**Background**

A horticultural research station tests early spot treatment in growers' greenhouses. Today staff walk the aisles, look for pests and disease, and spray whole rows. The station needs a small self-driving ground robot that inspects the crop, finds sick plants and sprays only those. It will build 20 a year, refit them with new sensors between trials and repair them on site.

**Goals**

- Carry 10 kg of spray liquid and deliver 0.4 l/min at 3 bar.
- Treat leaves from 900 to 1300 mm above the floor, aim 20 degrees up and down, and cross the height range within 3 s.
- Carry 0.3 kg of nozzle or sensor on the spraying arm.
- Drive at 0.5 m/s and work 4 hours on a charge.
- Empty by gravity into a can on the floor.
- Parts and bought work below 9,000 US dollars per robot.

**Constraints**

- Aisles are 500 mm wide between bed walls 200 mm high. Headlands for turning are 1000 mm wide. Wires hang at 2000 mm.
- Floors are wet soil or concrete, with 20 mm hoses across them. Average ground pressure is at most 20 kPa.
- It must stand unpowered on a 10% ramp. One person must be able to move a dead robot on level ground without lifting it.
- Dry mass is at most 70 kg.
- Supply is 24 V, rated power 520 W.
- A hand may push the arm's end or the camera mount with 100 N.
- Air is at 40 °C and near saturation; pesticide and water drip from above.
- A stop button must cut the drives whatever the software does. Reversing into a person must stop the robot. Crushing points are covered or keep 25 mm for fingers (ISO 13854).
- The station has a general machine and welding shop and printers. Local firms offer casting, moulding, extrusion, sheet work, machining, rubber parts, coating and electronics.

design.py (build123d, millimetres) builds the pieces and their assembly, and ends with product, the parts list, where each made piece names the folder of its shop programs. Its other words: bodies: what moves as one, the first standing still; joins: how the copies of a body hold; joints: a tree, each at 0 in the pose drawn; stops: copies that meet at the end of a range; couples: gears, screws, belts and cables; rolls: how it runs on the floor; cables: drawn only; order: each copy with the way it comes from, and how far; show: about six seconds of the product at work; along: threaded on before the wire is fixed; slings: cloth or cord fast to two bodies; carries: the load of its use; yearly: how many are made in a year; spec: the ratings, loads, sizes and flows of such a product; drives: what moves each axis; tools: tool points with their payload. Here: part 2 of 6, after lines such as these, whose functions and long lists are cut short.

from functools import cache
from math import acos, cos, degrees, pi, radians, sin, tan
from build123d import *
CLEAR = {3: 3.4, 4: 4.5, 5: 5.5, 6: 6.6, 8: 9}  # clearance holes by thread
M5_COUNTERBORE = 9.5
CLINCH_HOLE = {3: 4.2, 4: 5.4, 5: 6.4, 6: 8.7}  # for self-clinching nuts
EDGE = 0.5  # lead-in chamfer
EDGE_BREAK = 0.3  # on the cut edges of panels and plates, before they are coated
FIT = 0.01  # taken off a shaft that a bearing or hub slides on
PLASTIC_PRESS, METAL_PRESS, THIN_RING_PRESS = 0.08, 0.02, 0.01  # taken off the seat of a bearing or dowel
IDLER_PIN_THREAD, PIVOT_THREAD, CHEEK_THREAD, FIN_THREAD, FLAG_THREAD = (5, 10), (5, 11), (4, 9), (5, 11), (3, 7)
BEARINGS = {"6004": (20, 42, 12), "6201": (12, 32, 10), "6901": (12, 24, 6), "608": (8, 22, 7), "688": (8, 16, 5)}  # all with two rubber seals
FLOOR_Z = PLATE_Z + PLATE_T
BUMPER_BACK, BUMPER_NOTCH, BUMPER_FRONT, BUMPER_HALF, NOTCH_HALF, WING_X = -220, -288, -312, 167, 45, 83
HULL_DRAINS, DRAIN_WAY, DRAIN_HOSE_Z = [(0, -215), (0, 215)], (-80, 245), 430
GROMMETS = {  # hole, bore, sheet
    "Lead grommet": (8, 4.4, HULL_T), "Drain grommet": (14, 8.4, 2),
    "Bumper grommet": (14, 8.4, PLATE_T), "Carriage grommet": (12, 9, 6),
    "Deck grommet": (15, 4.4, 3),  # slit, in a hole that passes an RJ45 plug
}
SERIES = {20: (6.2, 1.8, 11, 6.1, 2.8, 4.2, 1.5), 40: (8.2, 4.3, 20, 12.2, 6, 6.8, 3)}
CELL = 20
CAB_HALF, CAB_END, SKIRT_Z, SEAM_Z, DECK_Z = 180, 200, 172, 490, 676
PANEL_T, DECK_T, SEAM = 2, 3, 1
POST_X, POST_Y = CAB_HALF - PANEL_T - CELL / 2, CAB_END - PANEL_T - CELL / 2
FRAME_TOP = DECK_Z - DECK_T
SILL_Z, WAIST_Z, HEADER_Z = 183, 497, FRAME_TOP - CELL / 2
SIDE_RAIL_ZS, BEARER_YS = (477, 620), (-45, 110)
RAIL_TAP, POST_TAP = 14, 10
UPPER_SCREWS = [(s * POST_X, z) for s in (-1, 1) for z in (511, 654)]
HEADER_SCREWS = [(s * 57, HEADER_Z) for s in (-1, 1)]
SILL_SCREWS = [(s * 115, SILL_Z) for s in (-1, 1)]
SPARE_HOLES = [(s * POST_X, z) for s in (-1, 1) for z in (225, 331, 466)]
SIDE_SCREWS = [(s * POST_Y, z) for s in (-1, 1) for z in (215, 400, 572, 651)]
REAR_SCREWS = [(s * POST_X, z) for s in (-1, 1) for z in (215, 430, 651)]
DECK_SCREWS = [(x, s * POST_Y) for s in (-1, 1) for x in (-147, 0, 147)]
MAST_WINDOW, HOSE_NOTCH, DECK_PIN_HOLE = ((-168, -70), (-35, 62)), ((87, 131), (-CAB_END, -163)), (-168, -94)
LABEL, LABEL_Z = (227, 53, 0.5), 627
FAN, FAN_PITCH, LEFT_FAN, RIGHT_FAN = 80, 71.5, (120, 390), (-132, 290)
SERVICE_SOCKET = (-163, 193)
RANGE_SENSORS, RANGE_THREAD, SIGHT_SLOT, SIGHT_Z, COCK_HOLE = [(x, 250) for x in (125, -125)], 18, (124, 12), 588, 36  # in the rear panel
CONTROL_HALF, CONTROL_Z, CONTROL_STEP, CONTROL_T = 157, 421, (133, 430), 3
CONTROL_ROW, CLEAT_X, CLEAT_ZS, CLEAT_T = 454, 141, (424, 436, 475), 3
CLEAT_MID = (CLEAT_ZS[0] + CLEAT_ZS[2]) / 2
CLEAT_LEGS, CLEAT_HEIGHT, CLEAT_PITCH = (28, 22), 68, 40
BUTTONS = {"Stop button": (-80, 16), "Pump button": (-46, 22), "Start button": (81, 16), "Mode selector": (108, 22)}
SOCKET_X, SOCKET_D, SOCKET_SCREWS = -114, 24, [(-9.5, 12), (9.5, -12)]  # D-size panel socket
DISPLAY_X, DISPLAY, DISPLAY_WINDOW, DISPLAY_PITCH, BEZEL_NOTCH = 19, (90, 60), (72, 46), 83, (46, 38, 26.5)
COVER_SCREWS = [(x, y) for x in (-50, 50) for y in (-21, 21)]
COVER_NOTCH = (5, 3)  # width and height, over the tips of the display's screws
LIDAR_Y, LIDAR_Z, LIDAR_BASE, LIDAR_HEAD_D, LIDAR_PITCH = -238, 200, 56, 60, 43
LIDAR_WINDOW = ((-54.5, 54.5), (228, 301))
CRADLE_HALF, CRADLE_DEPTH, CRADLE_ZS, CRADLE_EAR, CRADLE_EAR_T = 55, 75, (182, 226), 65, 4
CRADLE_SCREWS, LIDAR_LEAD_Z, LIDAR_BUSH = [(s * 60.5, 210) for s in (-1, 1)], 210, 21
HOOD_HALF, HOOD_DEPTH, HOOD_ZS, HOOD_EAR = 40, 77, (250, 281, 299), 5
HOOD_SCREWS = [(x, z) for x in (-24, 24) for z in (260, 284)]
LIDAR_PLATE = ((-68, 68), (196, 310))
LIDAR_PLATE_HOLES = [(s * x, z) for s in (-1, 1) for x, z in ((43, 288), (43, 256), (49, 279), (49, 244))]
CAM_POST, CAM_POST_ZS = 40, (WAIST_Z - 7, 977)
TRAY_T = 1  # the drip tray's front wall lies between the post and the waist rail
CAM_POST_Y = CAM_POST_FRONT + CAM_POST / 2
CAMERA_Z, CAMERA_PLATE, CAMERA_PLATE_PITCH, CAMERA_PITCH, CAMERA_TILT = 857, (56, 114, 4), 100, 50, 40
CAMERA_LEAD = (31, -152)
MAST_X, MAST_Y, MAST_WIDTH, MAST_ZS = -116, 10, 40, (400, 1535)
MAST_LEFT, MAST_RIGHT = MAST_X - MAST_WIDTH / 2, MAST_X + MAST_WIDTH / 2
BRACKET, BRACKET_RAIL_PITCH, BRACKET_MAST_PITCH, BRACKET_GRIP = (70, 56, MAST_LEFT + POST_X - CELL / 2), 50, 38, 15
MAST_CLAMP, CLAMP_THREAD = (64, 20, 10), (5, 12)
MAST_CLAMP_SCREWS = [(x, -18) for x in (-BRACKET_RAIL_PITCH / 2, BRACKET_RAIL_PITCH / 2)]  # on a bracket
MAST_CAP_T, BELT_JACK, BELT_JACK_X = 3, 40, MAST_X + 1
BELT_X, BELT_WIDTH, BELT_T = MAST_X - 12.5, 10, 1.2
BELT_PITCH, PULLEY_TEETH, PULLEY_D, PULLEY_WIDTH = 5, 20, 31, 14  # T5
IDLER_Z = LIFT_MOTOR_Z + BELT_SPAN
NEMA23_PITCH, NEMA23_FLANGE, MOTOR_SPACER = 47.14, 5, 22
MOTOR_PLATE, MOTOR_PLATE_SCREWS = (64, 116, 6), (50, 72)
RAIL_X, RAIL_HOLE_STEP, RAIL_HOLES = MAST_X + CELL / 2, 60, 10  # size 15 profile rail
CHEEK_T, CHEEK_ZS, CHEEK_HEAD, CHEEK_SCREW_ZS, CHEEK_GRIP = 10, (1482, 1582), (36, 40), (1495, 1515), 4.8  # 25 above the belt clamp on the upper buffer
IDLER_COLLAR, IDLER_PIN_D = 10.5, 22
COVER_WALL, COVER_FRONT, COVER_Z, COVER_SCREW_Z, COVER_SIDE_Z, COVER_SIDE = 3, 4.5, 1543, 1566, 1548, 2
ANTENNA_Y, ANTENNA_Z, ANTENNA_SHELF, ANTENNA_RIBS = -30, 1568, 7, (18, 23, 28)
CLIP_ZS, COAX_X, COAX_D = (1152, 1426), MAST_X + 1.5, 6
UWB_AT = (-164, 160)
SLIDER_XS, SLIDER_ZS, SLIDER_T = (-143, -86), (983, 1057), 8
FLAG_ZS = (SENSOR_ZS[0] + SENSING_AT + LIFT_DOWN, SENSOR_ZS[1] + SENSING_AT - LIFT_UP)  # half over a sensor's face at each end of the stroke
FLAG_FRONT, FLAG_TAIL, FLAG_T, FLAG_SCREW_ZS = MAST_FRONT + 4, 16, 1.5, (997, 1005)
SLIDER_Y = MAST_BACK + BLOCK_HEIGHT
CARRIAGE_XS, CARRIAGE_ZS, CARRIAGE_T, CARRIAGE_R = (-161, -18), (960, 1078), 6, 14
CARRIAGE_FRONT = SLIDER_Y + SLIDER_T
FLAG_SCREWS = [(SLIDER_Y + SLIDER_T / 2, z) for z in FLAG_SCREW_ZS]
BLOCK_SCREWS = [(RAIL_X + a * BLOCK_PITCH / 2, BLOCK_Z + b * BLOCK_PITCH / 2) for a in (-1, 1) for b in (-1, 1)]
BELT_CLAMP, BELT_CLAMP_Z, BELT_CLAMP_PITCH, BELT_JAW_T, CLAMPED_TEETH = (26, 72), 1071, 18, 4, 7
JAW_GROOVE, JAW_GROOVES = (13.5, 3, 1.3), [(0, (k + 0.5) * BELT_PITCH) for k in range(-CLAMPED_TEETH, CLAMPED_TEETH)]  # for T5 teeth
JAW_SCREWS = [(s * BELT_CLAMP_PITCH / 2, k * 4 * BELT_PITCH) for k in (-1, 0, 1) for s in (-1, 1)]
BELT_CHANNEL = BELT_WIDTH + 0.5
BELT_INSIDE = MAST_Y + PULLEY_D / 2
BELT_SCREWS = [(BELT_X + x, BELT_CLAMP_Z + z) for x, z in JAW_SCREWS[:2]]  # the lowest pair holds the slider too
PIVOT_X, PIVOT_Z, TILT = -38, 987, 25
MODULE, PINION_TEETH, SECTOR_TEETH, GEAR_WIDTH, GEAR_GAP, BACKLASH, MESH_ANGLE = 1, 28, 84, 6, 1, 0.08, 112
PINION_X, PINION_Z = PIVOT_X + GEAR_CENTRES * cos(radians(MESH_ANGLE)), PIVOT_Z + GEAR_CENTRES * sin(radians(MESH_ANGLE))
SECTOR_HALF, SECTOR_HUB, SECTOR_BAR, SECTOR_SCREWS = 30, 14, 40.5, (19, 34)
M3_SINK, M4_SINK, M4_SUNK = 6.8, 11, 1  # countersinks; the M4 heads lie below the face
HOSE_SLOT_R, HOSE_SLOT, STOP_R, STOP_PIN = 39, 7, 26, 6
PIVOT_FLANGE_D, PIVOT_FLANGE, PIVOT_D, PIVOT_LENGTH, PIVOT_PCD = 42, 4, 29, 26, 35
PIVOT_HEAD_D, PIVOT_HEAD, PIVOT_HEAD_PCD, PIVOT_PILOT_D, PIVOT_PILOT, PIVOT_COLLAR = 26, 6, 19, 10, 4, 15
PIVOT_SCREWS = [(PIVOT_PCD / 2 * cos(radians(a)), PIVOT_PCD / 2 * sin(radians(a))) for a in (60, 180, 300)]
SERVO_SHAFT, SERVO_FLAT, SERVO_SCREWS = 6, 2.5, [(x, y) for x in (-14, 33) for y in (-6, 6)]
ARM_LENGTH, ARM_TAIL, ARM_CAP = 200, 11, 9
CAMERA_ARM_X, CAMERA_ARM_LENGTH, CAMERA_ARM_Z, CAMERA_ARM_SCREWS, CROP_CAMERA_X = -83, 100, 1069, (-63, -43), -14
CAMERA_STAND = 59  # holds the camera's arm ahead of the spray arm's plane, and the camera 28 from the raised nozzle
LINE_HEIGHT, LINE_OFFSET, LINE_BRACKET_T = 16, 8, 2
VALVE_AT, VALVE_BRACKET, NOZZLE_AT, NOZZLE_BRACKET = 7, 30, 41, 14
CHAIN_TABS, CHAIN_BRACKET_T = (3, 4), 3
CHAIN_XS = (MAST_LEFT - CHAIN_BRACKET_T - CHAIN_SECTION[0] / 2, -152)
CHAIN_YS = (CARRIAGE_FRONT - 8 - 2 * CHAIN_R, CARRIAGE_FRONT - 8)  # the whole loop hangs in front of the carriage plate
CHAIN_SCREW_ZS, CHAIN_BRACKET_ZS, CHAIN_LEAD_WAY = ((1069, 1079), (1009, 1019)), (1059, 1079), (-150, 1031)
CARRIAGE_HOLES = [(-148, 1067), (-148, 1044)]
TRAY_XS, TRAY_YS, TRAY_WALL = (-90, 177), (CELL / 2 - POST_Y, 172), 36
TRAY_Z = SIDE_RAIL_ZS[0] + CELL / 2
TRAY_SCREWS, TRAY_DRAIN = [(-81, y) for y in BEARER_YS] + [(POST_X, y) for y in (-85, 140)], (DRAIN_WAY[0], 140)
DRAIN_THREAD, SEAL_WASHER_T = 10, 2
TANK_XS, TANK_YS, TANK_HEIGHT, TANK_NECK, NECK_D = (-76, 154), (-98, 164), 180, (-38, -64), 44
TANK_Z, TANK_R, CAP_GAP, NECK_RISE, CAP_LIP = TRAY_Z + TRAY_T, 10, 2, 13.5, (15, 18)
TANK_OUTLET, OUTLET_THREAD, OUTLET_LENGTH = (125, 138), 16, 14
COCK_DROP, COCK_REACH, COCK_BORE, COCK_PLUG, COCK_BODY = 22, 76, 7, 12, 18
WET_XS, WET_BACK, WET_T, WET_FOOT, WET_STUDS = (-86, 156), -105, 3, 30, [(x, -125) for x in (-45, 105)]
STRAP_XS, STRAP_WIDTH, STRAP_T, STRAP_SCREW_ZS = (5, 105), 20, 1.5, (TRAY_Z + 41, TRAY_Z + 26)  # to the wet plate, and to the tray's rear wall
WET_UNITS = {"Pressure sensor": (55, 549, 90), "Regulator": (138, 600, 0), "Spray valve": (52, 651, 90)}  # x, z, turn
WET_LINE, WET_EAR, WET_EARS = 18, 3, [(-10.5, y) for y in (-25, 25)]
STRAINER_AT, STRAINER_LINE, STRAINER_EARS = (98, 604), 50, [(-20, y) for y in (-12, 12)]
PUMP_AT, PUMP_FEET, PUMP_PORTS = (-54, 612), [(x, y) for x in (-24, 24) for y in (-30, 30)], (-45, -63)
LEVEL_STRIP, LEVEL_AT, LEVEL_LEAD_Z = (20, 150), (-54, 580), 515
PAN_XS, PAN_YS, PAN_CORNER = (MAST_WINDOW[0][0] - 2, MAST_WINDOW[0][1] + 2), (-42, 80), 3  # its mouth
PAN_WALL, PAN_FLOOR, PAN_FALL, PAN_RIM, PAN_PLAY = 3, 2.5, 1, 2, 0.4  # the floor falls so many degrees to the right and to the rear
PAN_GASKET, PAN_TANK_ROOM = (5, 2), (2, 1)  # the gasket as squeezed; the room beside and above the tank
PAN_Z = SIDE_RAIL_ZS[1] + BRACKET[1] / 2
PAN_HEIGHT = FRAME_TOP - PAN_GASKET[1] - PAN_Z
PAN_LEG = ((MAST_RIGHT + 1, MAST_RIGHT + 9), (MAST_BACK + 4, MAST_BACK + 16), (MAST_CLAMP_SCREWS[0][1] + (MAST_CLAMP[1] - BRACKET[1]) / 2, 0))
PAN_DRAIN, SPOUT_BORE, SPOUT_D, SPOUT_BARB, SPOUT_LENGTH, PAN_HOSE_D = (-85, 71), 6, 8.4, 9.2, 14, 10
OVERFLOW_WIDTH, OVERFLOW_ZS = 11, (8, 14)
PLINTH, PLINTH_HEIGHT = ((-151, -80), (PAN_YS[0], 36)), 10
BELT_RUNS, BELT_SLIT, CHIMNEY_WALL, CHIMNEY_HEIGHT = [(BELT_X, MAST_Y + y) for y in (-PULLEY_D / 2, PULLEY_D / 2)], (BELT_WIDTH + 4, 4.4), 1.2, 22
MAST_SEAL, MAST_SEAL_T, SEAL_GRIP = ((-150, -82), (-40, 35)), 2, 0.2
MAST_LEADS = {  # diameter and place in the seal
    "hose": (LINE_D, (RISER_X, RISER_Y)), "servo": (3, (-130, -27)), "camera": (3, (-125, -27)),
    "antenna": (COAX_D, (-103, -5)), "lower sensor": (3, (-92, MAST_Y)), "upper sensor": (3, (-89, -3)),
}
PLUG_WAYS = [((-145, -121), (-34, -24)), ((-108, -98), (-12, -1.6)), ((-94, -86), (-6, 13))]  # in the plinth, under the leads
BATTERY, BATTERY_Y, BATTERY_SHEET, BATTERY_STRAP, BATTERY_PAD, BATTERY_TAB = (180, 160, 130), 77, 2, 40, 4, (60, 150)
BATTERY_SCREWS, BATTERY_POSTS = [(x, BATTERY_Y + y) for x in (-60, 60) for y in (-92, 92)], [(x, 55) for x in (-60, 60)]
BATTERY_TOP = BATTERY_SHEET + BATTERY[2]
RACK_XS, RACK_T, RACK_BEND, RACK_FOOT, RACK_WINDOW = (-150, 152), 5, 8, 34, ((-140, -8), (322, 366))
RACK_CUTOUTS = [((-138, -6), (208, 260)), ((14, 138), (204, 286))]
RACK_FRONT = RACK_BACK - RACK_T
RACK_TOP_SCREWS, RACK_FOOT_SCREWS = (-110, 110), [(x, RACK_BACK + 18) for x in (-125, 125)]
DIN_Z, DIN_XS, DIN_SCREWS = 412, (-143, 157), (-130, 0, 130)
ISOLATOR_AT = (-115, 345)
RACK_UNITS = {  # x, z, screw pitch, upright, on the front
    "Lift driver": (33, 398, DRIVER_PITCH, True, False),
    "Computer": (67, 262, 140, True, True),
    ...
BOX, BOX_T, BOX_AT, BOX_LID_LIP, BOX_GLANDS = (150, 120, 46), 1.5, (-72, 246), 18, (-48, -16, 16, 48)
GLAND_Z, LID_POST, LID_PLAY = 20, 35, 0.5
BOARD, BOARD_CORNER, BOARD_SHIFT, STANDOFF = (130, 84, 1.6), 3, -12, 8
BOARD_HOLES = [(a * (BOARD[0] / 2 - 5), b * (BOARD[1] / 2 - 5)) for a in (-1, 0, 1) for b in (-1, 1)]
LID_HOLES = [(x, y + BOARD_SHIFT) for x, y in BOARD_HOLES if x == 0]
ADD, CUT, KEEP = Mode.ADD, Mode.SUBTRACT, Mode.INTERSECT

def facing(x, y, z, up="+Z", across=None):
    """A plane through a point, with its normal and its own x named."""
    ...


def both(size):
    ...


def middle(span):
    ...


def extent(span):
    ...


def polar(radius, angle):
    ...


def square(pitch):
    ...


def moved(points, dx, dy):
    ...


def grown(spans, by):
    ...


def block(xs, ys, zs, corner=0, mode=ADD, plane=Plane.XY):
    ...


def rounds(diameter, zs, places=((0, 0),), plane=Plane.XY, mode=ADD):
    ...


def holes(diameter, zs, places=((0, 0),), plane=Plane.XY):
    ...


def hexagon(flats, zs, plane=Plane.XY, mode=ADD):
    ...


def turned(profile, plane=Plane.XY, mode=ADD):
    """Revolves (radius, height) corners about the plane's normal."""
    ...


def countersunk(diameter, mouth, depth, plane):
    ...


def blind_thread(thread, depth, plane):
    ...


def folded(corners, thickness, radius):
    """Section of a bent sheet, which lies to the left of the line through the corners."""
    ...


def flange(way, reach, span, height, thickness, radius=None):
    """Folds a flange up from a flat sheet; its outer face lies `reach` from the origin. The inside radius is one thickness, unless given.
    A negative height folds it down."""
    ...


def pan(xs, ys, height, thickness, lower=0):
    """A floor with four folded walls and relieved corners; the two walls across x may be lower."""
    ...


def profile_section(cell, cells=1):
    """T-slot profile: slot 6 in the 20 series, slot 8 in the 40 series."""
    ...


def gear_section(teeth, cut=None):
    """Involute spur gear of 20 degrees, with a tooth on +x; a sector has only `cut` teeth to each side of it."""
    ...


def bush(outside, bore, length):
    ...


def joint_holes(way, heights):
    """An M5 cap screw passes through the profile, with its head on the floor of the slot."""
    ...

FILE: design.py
def rail(length):
    extrude(profile_section(CELL), length / 2, both=True)
    for z in (-length / 2, length / 2 - RAIL_TAP):
        holes(5, (z, z + RAIL_TAP))


def post(outward):
    extrude(profile_section(CELL), FRAME_TOP - FLOOR_Z)
    joint_holes(outward, [z - FLOOR_Z for z in (SILL_Z, WAIST_Z, HEADER_Z)])
    joint_holes("-Y", [z - FLOOR_Z for z in SIDE_RAIL_ZS])
    holes(5, (0, POST_TAP))


@cache
def make_left_post():
    with BuildPart() as part:
        post("-X")
    return part.part


@cache
def make_right_post():
    with BuildPart() as part:
        post("+X")
    return part.part


@cache
def make_cross_rail():
    with BuildPart() as part:
        rail(2 * POST_X - CELL)
    return part.part


@cache
def make_front_rail():
    with BuildPart() as part:
        rail(2 * POST_X - CELL)
        joint_holes("+X", [0])
    return part.part


@cache
def make_side_rail():
    with BuildPart() as part:
        rail(2 * POST_Y - CELL)
        joint_holes("+X", BEARER_YS)
    return part.part


def panel(xs, zs, screws):
    """A flat cover; its own y is the height above the floor."""
    block(xs, zs, (0, PANEL_T))
    holes(CLEAR[4], (0, PANEL_T), screws)


def control_outline(gap):
    x, z = CONTROL_STEP
    half = [(x + gap, CONTROL_Z - gap), (x + 4 + gap, z - gap), (CONTROL_HALF + gap, z - gap), (CONTROL_HALF + gap, SEAM_Z - SEAM / 2 + gap)]
    with BuildSketch() as outline:
        Polygon(*half, *[(-a, b) for a, b in half[::-1]], align=None)
        fillet([v for v in outline.vertices() if abs(v.X) < CONTROL_HALF - 1], 3)
    return outline.sketch


@cache
def make_upper_panel():
    with BuildPart() as part:
        panel(both(2 * CAB_HALF), (SEAM_Z, FRAME_TOP), UPPER_SCREWS + HEADER_SCREWS)
    return part.part


@cache
def make_lower_panel():
    through = (0, PANEL_T)
    with BuildPart() as part:
        panel(both(2 * CAB_HALF), (SKIRT_Z, SEAM_Z - SEAM / 2), SILL_SCREWS + [(s * CLEAT_X, CLEAT_ZS[0]) for s in (-1, 1)])
        extrude(control_outline(SEAM), PANEL_T, mode=CUT)
        block(*LIDAR_WINDOW, through, 3, CUT)
        holes(5.2, through, SPARE_HOLES)
        holes(CLEAR[3], through, CRADLE_SCREWS)
        holes(LIDAR_BUSH, through, [(0, LIDAR_LEAD_Z)])  # the scanner's lead
    return part.part


@cache
def make_control_plate():
    """Thicker than the panels, to take a blow on the stop button."""
    through = (0, CONTROL_T)
    with BuildPart() as part:
        extrude(control_outline(0), CONTROL_T)
        holes(CLEAR[4], through, [(s * CLEAT_X, z) for s in (-1, 1) for z in CLEAT_ZS[1:]])
        for x, barrel in BUTTONS.values():
            holes(barrel + 0.3, through, [(x, CONTROL_ROW)])
        holes(SOCKET_D, through, [(SOCKET_X, CONTROL_ROW)])
        holes(3, through, moved(SOCKET_SCREWS, SOCKET_X, CONTROL_ROW) + [(DISPLAY_X + x, CONTROL_ROW) for x in both(DISPLAY_PITCH)])
        holes(CLEAR[3], through, moved(COVER_SCREWS, DISPLAY_X, CONTROL_ROW))
        block([DISPLAY_X + x for x in both(DISPLAY_WINDOW[0])], [CONTROL_ROW + z for z in both(DISPLAY_WINDOW[1])], through, 2, CUT)
    return part.part


def side_panel(fan):
    panel(both(2 * POST_Y + CELL), (SKIRT_Z, FRAME_TOP), SIDE_SCREWS + moved(square(FAN_PITCH), *fan))
    holes(FAN - 4, (0, PANEL_T), [fan])


@cache
def make_left_panel():
    with BuildPart() as part:
        side_panel((-LEFT_FAN[0], LEFT_FAN[1]))
        holes(12.3, (0, PANEL_T), [(-SERVICE_SOCKET[0], SERVICE_SOCKET[1])])
    return part.part


@cache
def make_right_panel():
    with BuildPart() as part:
        side_panel(RIGHT_FAN)
    return part.part


@cache
def make_rear_panel():
    """Seen from behind, so its own x is the robot's -x. The tank's level shows in the slot"""
    through = (0, PANEL_T)
    with BuildPart() as part:
        panel(both(2 * CAB_HALF), (SKIRT_Z, FRAME_TOP), REAR_SCREWS)
        holes(22.3, through, [(-ISOLATOR_AT[0], ISOLATOR_AT[1])])
        holes(RANGE_THREAD + 0.3, through, RANGE_SENSORS)
        holes(COCK_HOLE, through, [(-TANK_OUTLET[0], TRAY_Z - COCK_DROP + 1)])
        holes(GROMMETS["Drain grommet"][0], through, [(-DRAIN_WAY[0], DRAIN_HOSE_Z)])
        with BuildSketch():
            with Locations((-middle(STRAP_XS), SIGHT_Z)):
                SlotOverall(*SIGHT_SLOT, rotation=90)
        extrude(amount=PANEL_T, mode=CUT)
    return part.part


@cache
def make_deck():
    through = (0, DECK_T)
    with BuildPart() as deck:
        block(both(2 * CAB_HALF), both(2 * CAB_END), through, 2)
        block(*MAST_WINDOW, through, 2, CUT)
        block(*HOSE_NOTCH, through, mode=CUT)
        block(both(CAM_POST + 1), [CAM_POST_Y + y for y in both(CAM_POST + 1)], through, mode=CUT)
        holes(GROMMETS["Deck grommet"][0], through, [CAMERA_LEAD])
        holes(NECK_D + 4, through, [TANK_NECK])
        holes(CLEAR[4], through, DECK_SCREWS)
        holes(3.2, through, [DECK_PIN_HOLE])
        holes(6.6, through, [UWB_AT])
    return deck.part


@cache
def make_label():
    with BuildPart() as label:
        block(both(LABEL[0]), both(LABEL[1]), (0, LABEL[2]), 1)
    return label.part


@cache
def make_panel_cleat():
    """Ties the control plate and the lower panel to a post; it fits either side"""
    face, leg = CLEAT_LEGS
    heights = sorted({s * (z - CLEAT_MID) for s in (-1, 1) for z in CLEAT_ZS})
    with BuildPart() as cleat:
        block((-face, -2 * CLEAT_T), both(CLEAT_HEIGHT), (0, CLEAT_T))
        flange("+X", 0, both(CLEAT_HEIGHT), leg, CLEAT_T)
        holes(CLINCH_HOLE[4], (0, CLEAT_T), [(CLEAT_X - POST_X + CELL / 2, y) for y in heights])
        holes(CLEAR[4], (-CLEAT_T, 0), [(y, CELL / 2) for y in both(CLEAT_PITCH)], facing(0, 0, 0, "+X"))
    return cleat.part


@cache
def make_display_cover():
    """Keeps drips off the back of the display"""
    width, height = DISPLAY_WINDOW[0] + 10, DISPLAY_WINDOW[1] + 10
    with BuildPart() as cover:
        block(both(width), both(height), (0, 22), 4)
        for y in {y for _, y in COVER_SCREWS}:
            block(both(108), (y - 4, y + 4), (0, 11), 3)
        block(both(width - 4), both(height - 4), (0, 20), 2, CUT)
        holes(2.3, (0, 11), COVER_SCREWS)
        block(both(width), both(COVER_NOTCH[0]), (0, COVER_NOTCH[1]), mode=CUT)
        holes(8, (20, 22), [(0, -15)])
    return cover.part


@cache
def make_lidar_plate():
    through = (0, PANEL_T)
    with BuildPart() as plate:
        block(*LIDAR_PLATE, through, 3)
        holes(CLINCH_HOLE[3], through, CRADLE_SCREWS)
        holes(CLEAR[3], through, HOOD_SCREWS)
        holes(2.5, through, LIDAR_PLATE_HOLES)
        holes(LIDAR_BUSH, through, [(0, LIDAR_LEAD_Z)])
    return plate.part


def bowed_plan(half, depth, bow, corner):
    """Outline of a housing that stands out toward -y, with a bowed front."""
    with BuildSketch() as plan:
        with BuildLine():
            Polyline((half, bow - depth), (half, 0), (-half, 0), (-half, bow - depth))
            ThreePointArc((-half, bow - depth), (0, -depth), (half, bow - depth))
        make_face()
        fillet(plan.vertices().group_by(Axis.Y)[0], corner)
    return plan.sketch


@cache
def make_lidar_cradle():
    """The origin lies on the front panel, at the cradle's underside."""
    low, high = CRADLE_ZS
    seat, centre, wall = LIDAR_Z - low, LIDAR_Y + CAB_END, facing(0, 0, -low, "-Y")
    with BuildPart() as cradle:
        extrude(bowed_plan(CRADLE_HALF, CRADLE_DEPTH, 9, 8), high - low)
        extrude(bowed_plan(NOTCH_HALF - 1, CRADLE_DEPTH - 8, 2, 3), -8)
        block(both(2 * CRADLE_EAR), (low - 6, high + 1), (0, CRADLE_EAR_T), 8, plane=wall)
        block(both(LIDAR_BASE + 1), [centre + y for y in both(LIDAR_BASE + 1)], (seat, high - low), 12, CUT)
        holes(LIDAR_HEAD_D + 5, (high - low - 6, high - low), [(0, centre)])
        # hollow from below and from behind
        block(both(80), (11.5 - CRADLE_DEPTH, -4), (-8, seat - 4), 6, CUT)
        for s in (-1, 1):
            block((s * 36, s * 51), (seat + low, high - 3), (0, 58), mode=CUT, plane=wall)
        holes(CLEAR[3], (seat - 4, seat), moved(square(LIDAR_PITCH), 0, centre))
        holes(CLEAR[3], (0, CRADLE_EAR_T), CRADLE_SCREWS, wall)
        rounds(LIDAR_BUSH - 0.6, (-2 * PANEL_T - 1, 0), [(0, LIDAR_LEAD_Z)], wall)  # a bush that passes the lead's USB-A plug
        holes(LIDAR_BUSH - 3, (-2 * PANEL_T - 1, 12), [(0, LIDAR_LEAD_Z)], wall)
        block(both(8), (LIDAR_LEAD_Z, high), (CRADLE_EAR_T, 12), mode=CUT, plane=wall)  # the lead slides down this slot with the scanner
    return cradle.part

@cache
def make_lidar_hood():
    low, brow, top = HOOD_ZS
    wall = facing(0, 0, -low, "-Y")
    with BuildPart() as hood:
        extrude(bowed_plan(HOOD_HALF, HOOD_DEPTH, 7, 10), top - low)
        extrude(Pos(0, -4) * bowed_plan(HOOD_HALF - 3, HOOD_DEPTH - 7, 6, 8), brow - low - 3, mode=CUT)
        with BuildSketch(Plane.YZ):
            Polygon((0, top - low), (-HOOD_DEPTH, top - low), (-HOOD_DEPTH, brow - low), (-4, top - low), align=None)
        extrude(amount=HOOD_HALF, both=True, mode=CUT)
        ear = [(HOOD_HALF, top - 8), (HOOD_HALF + HOOD_EAR, top - 2), (HOOD_HALF + HOOD_EAR, top + 1)]
        with BuildSketch(wall) as lip:  # the flange along the top, with an ear at each end
            Polygon(*ear, *[(-x, z) for x, z in ear[::-1]], align=None)
        extrude(lip.sketch, 4, dir=wall.z_dir)
        rounds(8, (0, 11), HOOD_SCREWS, wall)
        holes(2.3, (0, 10), HOOD_SCREWS, wall)
    return hood.part


@cache
def make_camera_post():
    with BuildPart() as part:
        extrude(profile_section(CAM_POST), extent(CAM_POST_ZS))
    return part.part


@cache
def make_camera_plate():
    width, height, thick = CAMERA_PLATE
    with BuildPart() as plate:
        block(both(width), both(height), (0, thick), 2)
        holes(CLEAR[5], (0, thick), [(0, y) for y in both(CAMERA_PLATE_PITCH)])
        holes(CLEAR[4], (0, thick), [(0, y) for y in both(CAMERA_PITCH)])
        holes(3.2, (0, thick), [(-19, 47)])
    return plate.part


# ---------------------------------------------------------------- made pieces: mast, carriage and arm


@cache
def make_mast():
    length = extent(MAST_ZS)
    with BuildPart() as mast:
        extrude(profile_section(CELL, 2), length)
        holes(5, (length - POST_TAP, length), [(x, 0) for x in both(CELL)])  # for the cap
    return mast.part


@cache
def make_mast_cap():
    """The belt's jack screw bears on it"""
    with BuildPart() as cap:
        block(both(MAST_WIDTH - 1), both(CELL - 1), (0, MAST_CAP_T), 2)
        holes(CLEAR[5], (0, MAST_CAP_T), [(x, 0) for x in both(CELL)])
    return cap.part


@cache
def make_mast_bracket():
    """Lies between a side rail (z = 0) and the mast"""
    length, height, thick = BRACKET
    on_rail, on_mast = [(x, 0) for x in both(BRACKET_RAIL_PITCH)], [(0, y) for y in both(BRACKET_MAST_PITCH)]
    with BuildPart() as bracket:
        block(both(length), both(height), (0, thick), 6)
        holes(CLEAR[5], (0, thick), on_rail + on_mast)
        holes(M5_COUNTERBORE, (BRACKET_GRIP, thick), on_rail)
        holes(M5_COUNTERBORE, (0, thick - BRACKET_GRIP), on_mast)
        for x, y in MAST_CLAMP_SCREWS:
            blind_thread(*CLAMP_THREAD, facing(x, y, thick))
    return bracket.part


@cache
def make_mast_clamp():
    """Two long screws squeeze the whole mast between it and a bracket, so the slot's lips bear no twist from the arm"""
    length, height, thick = MAST_CLAMP
    with BuildPart() as bar:
        block(both(length), both(height), (0, thick), 3)
        holes(CLEAR[5], (0, thick), [(x, 0) for x, _ in MAST_CLAMP_SCREWS])
    return bar.part


@cache
def make_motor_plate():
    """NEMA 23 pattern"""
    width, height, thick = MOTOR_PLATE
    with BuildPart() as plate:
        block(both(width), (-width / 2, height - width / 2), (0, thick), 6)
        holes(5, (0, thick), square(NEMA23_PITCH))
        holes(CLEAR[5], (0, thick), [(0, y) for y in MOTOR_PLATE_SCREWS])
        holes(20, (0, thick))
    return plate.part


@cache
def make_motor_spacer():
    return bush(9, 5.2, MOTOR_SPACER)


@cache
def make_head_cheek():
    """The origin is the idler's axis. The cheeks slide on the mast while the jack screw tensions the belt, and are then locked."""
    low, top = (z - IDLER_Z for z in CHEEK_ZS)
    width, height = CHEEK_HEAD
    half = [(CELL / 2, low), (CELL / 2, top - height), (width / 2, top - height), (width / 2, top)]
    screws = [(0, 0)] + [(0, z - IDLER_Z) for z in CHEEK_SCREW_ZS]
    with BuildPart() as cheek:
        with BuildSketch() as outline:
            Polygon(*half, *[(-x, y) for x, y in half[::-1]], align=None)
            fillet([v for v in outline.vertices() if abs(v.X) > width / 2 - 1 or v.Y < low + 1], 2)
            fillet([v for v in outline.vertices() if abs(abs(v.X) - CELL / 2) < 0.1 and v.Y > low + 3], 5.5)  # the cutter's radius
        extrude(amount=CHEEK_T)
        holes(CLEAR[5], (0, CHEEK_T), screws)
        holes(M5_COUNTERBORE, (CHEEK_GRIP, CHEEK_T), screws)
        holes(3, (0, CHEEK_T), [(0, COVER_SIDE_Z - IDLER_Z)])
        for way, x in zip(("-X", "+X"), both(width)):
            blind_thread(*CHEEK_THREAD, facing(x, COVER_SCREW_Z - IDLER_Z, CHEEK_T / 2, way))
    return cheek.part


@cache
def make_idler_pin_blank():
    """Spans the cheeks, with a seat for the idler's two 688 bearings."""
    seat_r, seat = (BEARINGS["688"][0] - FIT) / 2, PULLEY_WIDTH + 0.6
    with BuildPart() as pin:
        turned([(0, 0), (seat_r - 0.3, 0), (seat_r, 0.3), (seat_r, seat), (IDLER_COLLAR / 2, seat), (IDLER_COLLAR / 2, seat + 1), (IDLER_PIN_D / 2, seat + 1),
            (IDLER_PIN_D / 2, MAST_WIDTH), (0, MAST_WIDTH)])
        blind_thread(*IDLER_PIN_THREAD, facing(0, 0, 0, "-Z"))
        blind_thread(*IDLER_PIN_THREAD, facing(0, 0, MAST_WIDTH))
    return pin.part


@cache
def make_idler_pin():
    """A cross thread takes the belt's jack screw"""
    jack = facing(0, 0, BELT_JACK_X - MAST_LEFT, "+Y")
    with BuildPart() as pin:
        add(make_idler_pin_blank())
        holes(5, (-IDLER_PIN_D / 2, 0), plane=jack)
        holes(CLEAR[5], (0, IDLER_PIN_D / 2), plane=jack)
    return pin.part


@cache
def make_head_cover():
    """Covers the idler and carries the antenna; the origin is on the mast's axis, at the antenna's foot."""
    width, depth = MAST_WIDTH + 2 * CHEEK_T + 0.6, CHEEK_HEAD[0] + 0.4
    low, top = COVER_Z - ANTENNA_Z, CHEEK_ZS[1] - ANTENNA_Z + 0.3
    front, shelf_y = facing(0, -depth / 2 + 0.2, 0, "-Y"), ANTENNA_Y - MAST_Y
    with BuildPart() as cover:
        block(both(width + 2 * COVER_SIDE), (0.2 - depth / 2 - COVER_FRONT, depth / 2 + COVER_WALL), (low, top + COVER_WALL), 2)
        block(both(width), (0.2 - depth / 2, depth / 2), (low, top), mode=CUT)
        block(both(34), (shelf_y, -depth / 2 - 1), (-ANTENNA_SHELF, 0))
        rounds(34, (-ANTENNA_SHELF, 0), [(0, shelf_y)])
        holes(16.4, (-ANTENNA_SHELF, 0), [(0, shelf_y)])
        block(both(MAST_WIDTH - 2), (low, -ANTENNA_SHELF - 4), (0, COVER_FRONT), mode=CUT, plane=front)
        holes(CLEAR[4], (0, COVER_FRONT), [(x, COVER_SCREW_Z - ANTENNA_Z) for x in both(MAST_WIDTH + CHEEK_T)], front)
        rounds(9, both(width + 2 * COVER_SIDE), [(0, COVER_SIDE_Z - ANTENNA_Z)], facing(0, 0, 0, "+X"))  # a pad under each side screw bears on its cheek
        holes(9, both(MAST_WIDTH + 2 * CHEEK_T), [(0, COVER_SIDE_Z - ANTENNA_Z)], facing(0, 0, 0, "+X"))
        holes(CLEAR[3], both(width + 2 * COVER_SIDE), [(0, COVER_SIDE_Z - ANTENNA_Z)], facing(0, 0, 0, "+X"))
    return cover.part


@cache
def make_cable_clip():
    lead = COAX_X - RAIL_X
    with BuildPart() as clip:
        block((lead, 9), both(12), (0, 3), 1)
        block((lead - 4.8, lead + 4.5), both(12), (0, COAX_D + 2), 1)
        holes(COAX_D + 0.2, both(12), [(lead, COAX_D / 2)], facing(0, 0, 0, "-Y"))
        block((lead - COAX_D / 2 - 0.1, lead + COAX_D / 2 + 0.1), both(12), (0, COAX_D / 2), mode=CUT)
        holes(CLEAR[4], (0, 3))
    return clip.part


@cache
def make_slider():
    """The origin is on its rear face, at the robot's x = 0 and z = 0."""
    with BuildPart() as slider:
        block(SLIDER_XS, SLIDER_ZS, (0, SLIDER_T), 4)
        holes(CLEAR[4], (0, SLIDER_T), BLOCK_SCREWS + BELT_SCREWS)
        for z in FLAG_SCREW_ZS:
            blind_thread(*FLAG_THREAD, facing(SLIDER_XS[1], z, SLIDER_T / 2, "+X"))
    return slider.part


@cache
def make_limit_flag():
    """Steel, on the slider's edge; it passes 2 from the faces of the two inductive sensors, and its tail reaches down to the lower one"""
    back, knee, tail = CARRIAGE_FRONT - 0.5, SLIDER_ZS[0] + 5, FLAG_FRONT + FLAG_TAIL
    with BuildPart() as flag:
        with BuildSketch() as outline:
            Polygon((FLAG_FRONT, FLAG_ZS[0]), (tail, FLAG_ZS[0]), (tail, knee), (back, knee), (back, FLAG_ZS[1]), (FLAG_FRONT, FLAG_ZS[1]), align=None)
            fillet(outline.vertices(), 2)
        extrude(amount=FLAG_T)
        holes(CLEAR[3], (0, FLAG_T), FLAG_SCREWS)
    return flag.part


@cache
def make_belt_block():
    """The belt's back lies in its channel and the jaw closes on its two lands, so the grip doesn't rest on squeezed rubber"""
    thick = SLIDER_Y - BELT_INSIDE
    with BuildPart() as part:
        block(both(BELT_CLAMP[0]), both(BELT_CLAMP[1]), (0, thick), 2)
        block(both(BELT_CHANNEL), both(BELT_CLAMP[1]), (thick - BELT_T, thick), mode=CUT)
        holes(CLEAR[4], (0, thick), JAW_SCREWS)
    return part.part


@cache
def make_belt_jaw_blank():
    with BuildPart() as jaw:
        block(both(BELT_CLAMP[0]), both(BELT_CLAMP[1]), (0, BELT_JAW_T), 2)
        holes(4, (0, BELT_JAW_T), JAW_SCREWS)
    return jaw.part


@cache
def make_belt_jaw():
    """The belt's two ends meet under it, with seven teeth of each in the grooves: 7 x 24 = 168 N"""
    with BuildPart() as jaw:
        add(make_belt_jaw_blank())
        with BuildSketch():
            with Locations(*JAW_GROOVES):
                SlotOverall(*JAW_GROOVE[:2])
        extrude(amount=JAW_GROOVE[2], mode=CUT)
    return jaw.part


@cache
def make_carriage_plate():
    """The origin is the arm's pivot, on the rear face."""
    through = (0, CARRIAGE_T)

    def own(points):
        return moved(points, -PIVOT_X, -PIVOT_Z)

    with BuildPart() as plate:
        block([x - PIVOT_X for x in CARRIAGE_XS], [z - PIVOT_Z for z in CARRIAGE_ZS], through)
        corners = plate.edges().filter_by(Axis.Z).sort_by_distance((CARRIAGE_XS[1] - PIVOT_X, CARRIAGE_ZS[1] - PIVOT_Z))
        fillet(corners[1:], CARRIAGE_R)
        with BuildSketch():
            SlotArc(CenterArc((0, 0), HOSE_SLOT_R, 180 - TILT, 2 * TILT, mode=Mode.PRIVATE), HOSE_SLOT)
            SlotArc(CenterArc((0, 0), STOP_R, MESH_ANGLE - TILT, 2 * TILT, mode=Mode.PRIVATE), STOP_PIN + 0.6)  # the arm's stops
        extrude(amount=CARRIAGE_T, mode=CUT)
        holes(PIVOT_HEAD_D + 2, through)
        holes(SERVO_SHAFT + 4, through, own([(PINION_X, PINION_Z)]))
        holes(3, through, PIVOT_SCREWS + own(moved(SERVO_SCREWS, PINION_X, PINION_Z)))
        holes(CLEAR[4], through, own(BLOCK_SCREWS + CARRIAGE_HOLES))
        holes(8, through, own(BELT_SCREWS))
        holes(CLEAR[4], through, own([(CHAIN_XS[1], z) for z in CHAIN_SCREW_ZS[1]]))  # the chain's end, and the way of its hose and lead
        holes(GROMMETS["Carriage grommet"][0], through, own([CHAIN_LEAD_WAY]))
        holes(CLEAR[4], through, own([(x, CAMERA_ARM_Z) for x in CAMERA_ARM_SCREWS]))
    return plate.part


@cache
def make_pivot_housing():
    """Seats of two 6901 bearings. The play of its three screws sets the gears' backlash"""
    seat_d, seat = BEARINGS["6901"][1] - THIN_RING_PRESS, BEARINGS["6901"][2]
    r, end = seat_d / 2, PIVOT_LENGTH
    with BuildPart() as housing:
        turned([(r + 0.3, 0), (PIVOT_FLANGE_D / 2, 0), (PIVOT_FLANGE_D / 2, PIVOT_FLANGE), (PIVOT_D / 2, PIVOT_FLANGE), (PIVOT_D / 2, end - EDGE),
            (PIVOT_D / 2 - EDGE, end),
                (r + 0.3, end), (r, end - 0.3), (r, end - seat), (r - 1.5, end - seat), (r - 1.5, seat), (r, seat), (r, 0.3)])
        holes(CLEAR[3], (0, PIVOT_FLANGE), [(-x, y) for x, y in PIVOT_SCREWS])
    return housing.part


PIVOT_HEAD_SCREWS = [polar(PIVOT_HEAD_PCD / 2, 120 * k) for k in range(3)]


@cache
def make_pivot_shaft():
    """A pilot and a head that the sector is screwed to, and a seat for two 6901 bearings"""
    pilot_r, seat_r, collar = (PIVOT_PILOT_D - FIT) / 2, (BEARINGS["6901"][0] - FIT) / 2, GEAR_GAP + CARRIAGE_T
    end = collar + PIVOT_LENGTH + 0.1
    with BuildPart() as shaft:
        turned([(0, -PIVOT_PILOT), (pilot_r - EDGE, -PIVOT_PILOT), (pilot_r, EDGE - PIVOT_PILOT), (pilot_r, 0), (PIVOT_HEAD_D / 2, 0),
            (PIVOT_HEAD_D / 2, PIVOT_HEAD),
                (PIVOT_COLLAR / 2, PIVOT_HEAD), (PIVOT_COLLAR / 2, collar), (seat_r, collar), (seat_r, end - 0.3), (seat_r - 0.3, end), (0, end)])
        holes(3, (0, PIVOT_HEAD), PIVOT_HEAD_SCREWS)
        blind_thread(*PIVOT_THREAD, facing(0, 0, end))
    return shaft.part


@cache
def make_pinion():
    with BuildPart() as pinion:
        extrude(gear_section(PINION_TEETH), GEAR_WIDTH)
        extrude(d_bore(), GEAR_WIDTH, mode=CUT)
    return pinion.part


def d_bore():
    with BuildSketch() as bore:
        Circle(SERVO_SHAFT / 2 + 0.03)
        with Locations((SERVO_FLAT + 0.02, 0)):
            Rectangle(2, SERVO_SHAFT, align=(Align.MIN, Align.CENTER), mode=CUT)
    return bore.sketch


def sector_blank():
    """A fan that points along +x to the pinion, and a bar that lies behind the arm."""
    tip = MODULE * (SECTOR_TEETH / 2 + 1)
    root = SECTOR_HALF + degrees(acos(SECTOR_HUB / tip))
    with BuildSketch() as blank:
        with BuildLine():
            Line(polar(tip, SECTOR_HALF), polar(SECTOR_HUB, root))
            ThreePointArc(polar(SECTOR_HUB, root), polar(SECTOR_HUB, 180), polar(SECTOR_HUB, -root))
            Line(polar(SECTOR_HUB, -root), polar(tip, -SECTOR_HALF))
            RadiusArc(polar(tip, -SECTOR_HALF), polar(tip, SECTOR_HALF), -tip)
        make_face()
        with Locations(Location(polar((SECTOR_BAR - CELL / 2) / 2, -MESH_ANGLE), -MESH_ANGLE)):
            SlotOverall(SECTOR_BAR + CELL / 2, CELL)
        fillet([v for v in blank.vertices() if v.Y < 0 and Vector(v).length < 1.5 * SECTOR_HUB], 5)
    return blank.sketch


@cache
def make_sector():
    with BuildPart() as sector:
        extrude(sector_blank(), GEAR_WIDTH)
        extrude(gear_section(SECTOR_TEETH, 8), GEAR_WIDTH, mode=KEEP)
        holes(PIVOT_PILOT_D, (0, GEAR_WIDTH))
        holes(STOP_PIN - METAL_PRESS, (0, GEAR_WIDTH), [(STOP_R, 0)])
        for r in SECTOR_SCREWS:  # to the arm
            countersunk(CLEAR[4], M4_SINK, GEAR_WIDTH, facing(*polar(r, -MESH_ANGLE), 0))
        for x, y in PIVOT_HEAD_SCREWS:  # to the shaft, under the arm
            countersunk(CLEAR[3], M3_SINK, GEAR_WIDTH, facing(x, y, GEAR_WIDTH, "-Z"))
    return sector.part


@cache
def make_spray_arm():
    with BuildPart() as arm:
        extrude(profile_section(CELL), ARM_LENGTH)
    return arm.part


@cache
def make_camera_arm():
    with BuildPart() as arm:
        extrude(profile_section(CELL), CAMERA_ARM_LENGTH)
    return arm.part


@cache
def make_camera_stand():
    """An offcut of the mast's profile; the camera arm's two screws pass through its bores"""
    with BuildPart() as stand:
        extrude(profile_section(CELL, 2), CAMERA_STAND)
    return stand.part


@cache
def make_chain_bracket():
    """Holds the chain's fixed end ahead of the mast's left face; its own x is the robot's -y, from the mast's slot"""
    reach = MAST_Y - CHAIN_YS[0]
    with BuildPart() as bracket:
        block((-8, reach + 7), (CHAIN_BRACKET_ZS[0] - 7, CHAIN_BRACKET_ZS[1] + 7), (0, CHAIN_BRACKET_T), 3)
        holes(CLEAR[4], (0, CHAIN_BRACKET_T), [(0, z) for z in CHAIN_BRACKET_ZS])
        holes(4, (0, CHAIN_BRACKET_T), [(reach, z) for z in CHAIN_SCREW_ZS[0]])
    return bracket.part


def line_bracket(width, screws):
    block(both(width), (-9, LINE_HEIGHT + 5), (0, LINE_BRACKET_T), 2)
    holes(CLEAR[4], (0, LINE_BRACKET_T), [(x, 0) for x in screws])
    holes(CLEAR[3], (0, LINE_BRACKET_T), [(0, LINE_HEIGHT)])


@cache
def make_valve_bracket():
    with BuildPart() as bracket:
        line_bracket(VALVE_BRACKET, both(VALVE_BRACKET - 14))
    return bracket.part


@cache
def make_nozzle_bracket():
    with BuildPart() as bracket:
        line_bracket(NOZZLE_BRACKET, (0,))
    return bracket.part


# ---------------------------------------------------------------- made pieces: tank bay and equipment bay


@cache
def make_drip_tray():
    """Its four corners are TIG-welded shut after folding, and the camera post is set against it on sealant; the beads are left off"""
    through = (0, TRAY_T)
    with BuildPart() as tray:
        pan(TRAY_XS, TRAY_YS, TRAY_WALL, TRAY_T)
        holes(CLEAR[4], through, TRAY_SCREWS)
        holes(4, through, WET_STUDS)
        holes(DRAIN_THREAD + 0.2, through, [TRAY_DRAIN])
        holes(OUTLET_THREAD + 0.5, through, [TANK_OUTLET])
        holes(CLEAR[5], through, [(0, WAIST_Z - TRAY_Z)], facing(0, TRAY_YS[0] + TRAY_T, 0, "-Y"))
        holes(CLINCH_HOLE[4], through, [(x, STRAP_SCREW_ZS[1] - TRAY_Z) for x in STRAP_XS], facing(0, TRAY_YS[1], 0, "-Y"))
    return tray.part


def mast_way(play, height):
    """Cuts the mast's outline, which leaves a tongue in each of its six slots."""
    with BuildSketch() as outline:
        with Locations((MAST_X, MAST_Y)):
            add(Face(profile_section(CELL, 2).face().outer_wire()))
        offset(amount=play, kind=Kind.INTERSECTION)
    extrude(outline.sketch, height, mode=CUT)


def belt_ways(wall, height, mode):
    with BuildSketch() as outline:
        with Locations(*BELT_RUNS):
            RectangleRounded(*[size + 2 * wall for size in BELT_SLIT], EDGE + wall)
    extrude(outline.sketch, height, mode=mode)


def pan_plan(wall, zs, mode=ADD):
    block(*grown((PAN_XS, PAN_YS), wall), zs, PAN_CORNER + wall, mode)


@cache
def make_mast_pan():
    """Slides down the mast until it stands on the upper bracket and, by its leg, on the clamp bar; the deck holds it down on its gasket.
    The belt runs through two chimneys, which stand higher than the overflow toward the tank. The origin is on its underside"""
    shoulder_x, shoulder_z = TANK_XS[0] - PAN_TANK_ROOM[0], TANK_Z + TANK_HEIGHT + PAN_TANK_ROOM[1] - PAN_Z
    shoulder = ((shoulder_x, 0), (-PAN_HEIGHT, shoulder_z))
    fall, r = tan(radians(PAN_FALL)), SPOUT_D / 2
    with BuildPart() as part:
        for wall, mode in ((0, ADD), (PAN_WALL, CUT)):
            with BuildPart(mode=mode):
                pan_plan(PAN_WALL - wall, (0, PAN_HEIGHT))
                block(*grown(shoulder, wall), both(2 * CAB_END), TANK_R + wall, CUT, facing(0, 0, 0, "-Y"))
                if wall:
                    split(bisect_by=Plane((*PAN_DRAIN, PAN_FLOOR), z_dir=(fall, fall, 1)))
                else:
                    pan_plan(PAN_GASKET[0], (PAN_HEIGHT - PAN_RIM, PAN_HEIGHT))
        block(*PLINTH, (0, PLINTH_HEIGHT))
        belt_ways(CHIMNEY_WALL, CHIMNEY_HEIGHT, ADD)
        belt_ways(0, CHIMNEY_HEIGHT, CUT)
        mast_way(PAN_PLAY, PLINTH_HEIGHT)
        chamfer([edge for wire in part.faces().sort_by(Axis.Z)[0].inner_wires() for edge in wire.edges()], EDGE_BREAK)
        for way in PLUG_WAYS:
            block(*way, (0, PLINTH_HEIGHT), 2, CUT)
        block(*PAN_LEG, 2)
        turned([(0, 0), (0, -SPOUT_LENGTH), (r - 0.3, -SPOUT_LENGTH), (SPOUT_BARB / 2, 4 - SPOUT_LENGTH), (r, 4 - SPOUT_LENGTH), (r, -1), (r + 1, 0)],
            facing(*PAN_DRAIN, 0))
        holes(SPOUT_BORE, (-SPOUT_LENGTH, PAN_FLOOR + 1), [PAN_DRAIN])
        block((shoulder_x - PAN_WALL, TANK_XS[0]), [PAN_DRAIN[1] + y for y in both(OVERFLOW_WIDTH)], OVERFLOW_ZS, mode=CUT)
    return part.part


@cache
def make_pan_gasket():
    """One length of tape round the pan's rim, with its ends butted over the tank"""
    width, thick = PAN_GASKET
    with BuildPart() as gasket:
        pan_plan(width, (0, thick))
        pan_plan(0, (0, thick), CUT)
    return gasket.part


@cache
def make_mast_seal():
    """Grips mast, hose and leads, and sheds what runs down them into the pan. A knife slit beside each lead lets its plug through"""
    through = (0, MAST_SEAL_T)
    with BuildPart() as seal:
        block(*MAST_SEAL, through, 2)
        mast_way(-SEAL_GRIP, MAST_SEAL_T)
        belt_ways(CHIMNEY_WALL, MAST_SEAL_T, CUT)
        for diameter, place in MAST_LEADS.values():
            holes(diameter - 2 * SEAL_GRIP, through, [place])
    return seal.part


@cache
def make_tank_strap():
    """Lies over the tank, with one leg behind the wet plate and the other outside the tray's rear wall. The origin is on top, and z points down."""
    front, rear = -WET_BACK, TRAY_YS[1] + STRAP_T
    drops = [TANK_Z + TANK_HEIGHT + STRAP_T - z for z in STRAP_SCREW_ZS]
    with BuildPart() as strap:
        block(both(STRAP_WIDTH), (2 * STRAP_T - rear, front - 2 * STRAP_T), (0, STRAP_T))
        for way, reach, drop, hole in zip(("+Y", "-Y"), (front, rear), drops, (CLINCH_HOLE[4], CLEAR[4])):
            flange(way, reach, both(STRAP_WIDTH), drop + 9, STRAP_T)
            holes(hole, (reach - STRAP_T, reach), [(0, drop)], facing(0, 0, 0, way))
    return strap.part


WET_UNIT_SCREWS = [(x + p.X, z + p.Y) for x, z, turn in WET_UNITS.values() for p in (Vector(ear).rotate(Axis.Z, turn) for ear in WET_EARS)]
WET_UNIT_SCREWS += moved(STRAINER_EARS, *STRAINER_AT)


@cache
def make_wet_plate():
    """Stands in the tray in front of the tank. Pump, strainer and valves face the upper panel and are unscrewed from there; its own y is the height above the floor."""
    through = (0, WET_T)
    with BuildPart() as plate:
        block(WET_XS, (TANK_Z + 2 * WET_T, TANK_Z + TANK_HEIGHT), through)
        fillet(plate.edges().filter_by(Axis.Z).group_by(Axis.Y)[-1], 4)
        flange("-Y", -TANK_Z, WET_XS, WET_FOOT, WET_T)
        holes(CLINCH_HOLE[4], through, WET_UNIT_SCREWS + moved(PUMP_FEET, *PUMP_AT))
        holes(CLEAR[4], through, [(x, STRAP_SCREW_ZS[0]) for x in STRAP_XS])
        holes(10, through, [(LEVEL_AT[0], LEVEL_LEAD_Z)])
        holes(CLEAR[4], (-WET_T, 0), [(x, WET_BACK - y) for x, y in WET_STUDS], facing(0, TANK_Z, 0, "-Y"))
    return plate.part

@cache
def make_battery_tray():
    """The tall tab at the front stops the battery, and the strap hooks into its slot."""
    t, (tab, height) = BATTERY_SHEET, BATTERY_TAB
    length, front, slot = 2 * (POST_Y - CELL / 2 - BATTERY_Y), BATTERY[1] / 2 + 2 * t, BATTERY_TOP + BATTERY_PAD
    with BuildPart() as tray:
        block(both(BATTERY[0]), both(length), (0, t))
        block(both(tab + 3 * t), (-length / 2, 3 * t - front), (0, t), mode=CUT)
        flange("-Y", front, both(tab), height, t)
        for way in ("+X", "-X"):
            flange(way, BATTERY[0] / 2 + 2 * t, both(length), 20, t)
        block(both(BATTERY_STRAP + 1), (slot - 1, slot + t), (front - t, front), mode=CUT, plane=facing(0, 0, 0, "-Y"))
        holes(CLEAR[5], (0, t), moved(BATTERY_SCREWS, 0, -BATTERY_Y))
    return tray.part


@cache
def make_battery_strap():
    """Its tongue goes through the tray's tab, and one screw holds its foot on the rear sill. The origin is on top of the strap, and z points down."""
    t, screw = BATTERY_SHEET, BATTERY_Y - POST_Y
    leg, drop = -BATTERY[1] / 2 - t - 1, FLOOR_Z + BATTERY_TOP + BATTERY_PAD - SILL_Z - CELL / 2
    with BuildPart() as strap:
        extrude(Plane.YZ * folded([(screw - 9, drop), (leg, drop), (leg, 0), (BATTERY[1] / 2 + 14, 0)], t, t), BATTERY_STRAP / 2, both=True)
        holes(CLEAR[5], (drop, drop + t), [(0, screw)])
    return strap.part


def unit_screws(name):
    x, z, pitch, upright, _ = RACK_UNITS[name]
    return [(x, z + s) if upright else (x + s, z) for s in both(pitch)]


@cache
def make_equipment_plate():
    """Seen from behind, so its own x is the robot's -x; the foot is folded to the rear."""
    through, top = (0, RACK_T), SIDE_RAIL_ZS[0] + CELL / 2 - 1

    def own(points):
        return [(-x, z - FLOOR_Z) for x, z in points]

    xs = [-x for x in RACK_XS]
    with BuildPart() as plate:
        block(xs, (RACK_T + RACK_BEND, top - FLOOR_Z), through)
        flange("-Y", 0, xs, RACK_FOOT, RACK_T, RACK_BEND)
        for window in (RACK_WINDOW, *RACK_CUTOUTS):
            block([-x for x in window[0]], [z - FLOOR_Z for z in window[1]], through, 8, CUT)
        holes(CLEAR[4], through, own([(x, SIDE_RAIL_ZS[0]) for x in RACK_TOP_SCREWS]))
        holes(4, through, own([p for name in RACK_UNITS for p in unit_screws(name)] + [(x, DIN_Z) for x in DIN_SCREWS]))
        holes(3, through, own(moved(BOARD_HOLES, BOX_AT[0], BOX_AT[1] + BOARD_SHIFT)))
        holes(CLEAR[5], (-RACK_T, 0), [(-x, y - RACK_FRONT) for x, y in RACK_FOOT_SCREWS], facing(0, 0, 0, "-Y"))
    return plate.part


@cache
def make_control_box():
    width, height, depth = BOX
    with BuildPart() as box:
        pan(both(width), both(height), depth, BOX_T, BOX_T)
        holes(CLEAR[3], (0, BOX_T), moved(BOARD_HOLES, 0, BOARD_SHIFT))
        holes(16.3, (0, BOX_T), [(x, GLAND_Z) for x in BOX_GLANDS], facing(0, height / 2, 0, "-Y"))
    return box.part


@cache
def make_control_box_lid():
    reach = BOX[0] / 2 + LID_PLAY + BOX_T
    with BuildPart() as lid:
        block(both(2 * reach - 4 * BOX_T), both(BOX[1]), (0, BOX_T))
        for way in ("+X", "-X"):
            flange(way, reach, both(BOX[1]), BOX_LID_LIP, BOX_T)
        holes(CLEAR[3], (0, BOX_T), [(x, -y) for x, y in LID_HOLES])
    return lid.part


@cache
def make_controller_board():
    with BuildPart() as board:
        block(both(BOARD[0]), both(BOARD[1]), (0, BOARD[2]), BOARD_CORNER)
        holes(3.2, (0, BOARD[2]), BOARD_HOLES)
    return board.part


# ---------------------------------------------------------------- bought pieces: fasteners and bearings

HEADS = {
    "ISO4762": {3: (5.5, 3), 4: (7, 4), 5: (8.5, 5), 6: (10, 6), 8: (13, 8)},
    "ISO7380": {3: (5.7, 1.65), 4: (7.6, 2.2), 5: (9.5, 2.75), 6: (10.5, 3.3), 8: (14, 4.4)},
    "TAPPING": {2.9: (5.5, 2.4)},
    "ISO4017": {8: (13, 5.3)},
}
LOCK_WASHERS = {4: 0.5, 5: 0.6, 6: 0.7, 8: 0.8}  # captive under the head of a "SEMS" screw


@cache
def make_screw(standard, thread, length):
    """The origin is on the face that bears on the work."""
    r, tip = thread / 2, min(0.12 * thread, 0.6)
    washer = LOCK_WASHERS[thread] if standard == "SEMS" else 0
    shank = [(0, washer - length), (r - tip, washer - length), (r, washer + tip - length)]
    with BuildPart() as screw:
        if standard == "ISO4026":
            turned(shank + [(r, 0), (0, 0)])
            hexagon(r, (-r, 0), mode=CUT)
        elif standard == "ISO10642":
            turned(shank + [(r, -0.62 * thread), (1.12 * thread, 0), (0, 0)])
            hexagon(0.62 * thread, (-0.45 * thread, 0), mode=CUT)
        elif standard == "ISO4017":
            flats, high = HEADS[standard][thread]
            turned(shank + [(r, 0), (0, 0)])
            hexagon(flats, (0, high))
        else:
            across, high = HEADS["ISO7380" if washer else standard][thread]
            cap = standard == "ISO4762"
            crown = [(across / 2, 0.9 * high), (0.45 * across, high)] if cap else [(across / 2, 0.15 * high), (0.45 * across, 0.4 * high),
                (0.35 * across, 0.75 * high), (0.22 * across, high)]
            turned(shank + [(r, 0), (across / 2, 0)] + [(x, washer + z) for x, z in crown + [(0, high)]])
            hexagon((0.8 if cap else 0.6) * thread, (washer + 0.45 * high, washer + high), mode=CUT)
    return screw.part


@cache
def make_washer(bore, outside, thickness):
    with BuildPart() as washer:
        rounds(outside, (0, thickness))
        holes(bore, (0, thickness))
    return washer.part


@cache
def make_nut(thread, flats, height, collar=0):
    with BuildPart() as nut:
        hexagon(flats, (0, height))
        if collar:
            rounds(0.9 * flats, (height, height + collar))
        holes(thread, (0, height + collar))
    return nut.part


@cache
def make_clinch_nut(thread):
    across, high = {3: (6.3, 1.5), 4: (7.9, 2), 5: (8.7, 2), 6: (11, 4)}[thread]
    r, shank = thread / 2, CLINCH_HOLE[thread] / 2
    with BuildPart() as nut:
        turned([(r, -0.9), (shank, -0.9), (shank, 0), (across / 2, 0), (across / 2, high), (r, high)])
    return nut.part


@cache
def make_stud(thread, length):
    """Self-clinching, with its head flush in the sheet's far face."""
    r, tip = thread / 2, 0.12 * thread
    with BuildPart() as stud:
        turned([(0, 0), (r, 0), (r, length - tip), (r - tip, length), (0, length)])
    return stud.part


SLOT_NUT_DEPTHS, NUT_BALL = {20: (0.6, 4.9), 40: (1.5, 9)}, 0.8


@cache
def make_slot_nut(cell, thread):
    """Hammer nut as locked; two sprung balls keep it at its height in an upright slot. The origin is on the profile's face and the slot runs along x."""
    opening, lip, room, depth, floor, _, _ = SERIES[cell]
    top, bottom = SLOT_NUT_DEPTHS[cell]
    neck, head, slope = opening / 2 - 0.2, room / 2 - 0.3, depth + floor - 0.3
    taper = [(head, head - slope), (slope - bottom, -bottom)]
    with BuildPart() as nut:
        turned([(thread / 2, -top), (neck, -top), (neck, -lip), (head, -lip), *taper, (thread / 2, -bottom)])
        for s in (-1, 1):
            block((s * neck, s * room), both(room), (-depth, -lip), mode=CUT)
        seat = bottom - NUT_BALL - 0.1
        with Locations(*[(0, s * (depth + floor - seat - NUT_BALL / sin(pi / 4)), -seat) for s in (-1, 1)]):
            Sphere(NUT_BALL)
    return nut.part


@cache
def make_inner_ring(number):
    bore, outside, width = BEARINGS[number]
    with BuildPart() as ring:
        rounds(bore + 0.32 * (outside - bore), (0, width))
        holes(bore, (0, width))
        chamfer(ring.edges().filter_by(GeomType.CIRCLE).group_by(SortBy.RADIUS)[0], 0.3)
    return ring.part


@cache
def make_outer_ring(number):
    bore, outside, width = BEARINGS[number]
    with BuildPart() as ring:
        rounds(outside, (0, width))
        chamfer(ring.edges().filter_by(GeomType.CIRCLE), 0.3)
        holes(bore + 0.32 * (outside - bore) + 0.5, (0, width))
    return ring.part


@cache
def make_key(width, length):
    with BuildPart() as key:
        with BuildSketch():
            SlotOverall(length, width)
        extrude(amount=width)
    return key.part


@cache
def make_stop_pin():
    with BuildPart() as pin:
        rounds(STOP_PIN, (0, 12))
        chamfer(pin.edges().filter_by(GeomType.CIRCLE), 0.6)
    return pin.part


@cache
def make_standoff(height, stud):
    with BuildPart() as standoff:
        hexagon(5.5, (0, height))
        rounds(3, (-stud, 0))
        holes(3, (height - 6, height))
    return standoff.part


@cache
def make_gland():
    with BuildPart() as gland:
        turned([(4.5, -8), (8, -8), (8, 0), (7.6, 0), (7.6, 5.5), (10.6, 5.5), (10.6, 19), (7.6, 25), (4.5, 25)])
        hexagon(19, (0, 3.5))
        holes(9, (0, 3.5))
    return gland.part


@cache
def make_grommet(hole, bore, sheet):
    """Pushed in from above, until its barb springs out under the sheet."""
    r, barb = hole / 2, hole / 20
    with BuildPart() as grommet:
        turned([(bore / 2, -2), (r - EDGE, -2), (r + barb, 0), (r, 0), (r, sheet), (r + 2, sheet), (r + 2, sheet + 2), (bore / 2, sheet + 2)])
    return grommet.part
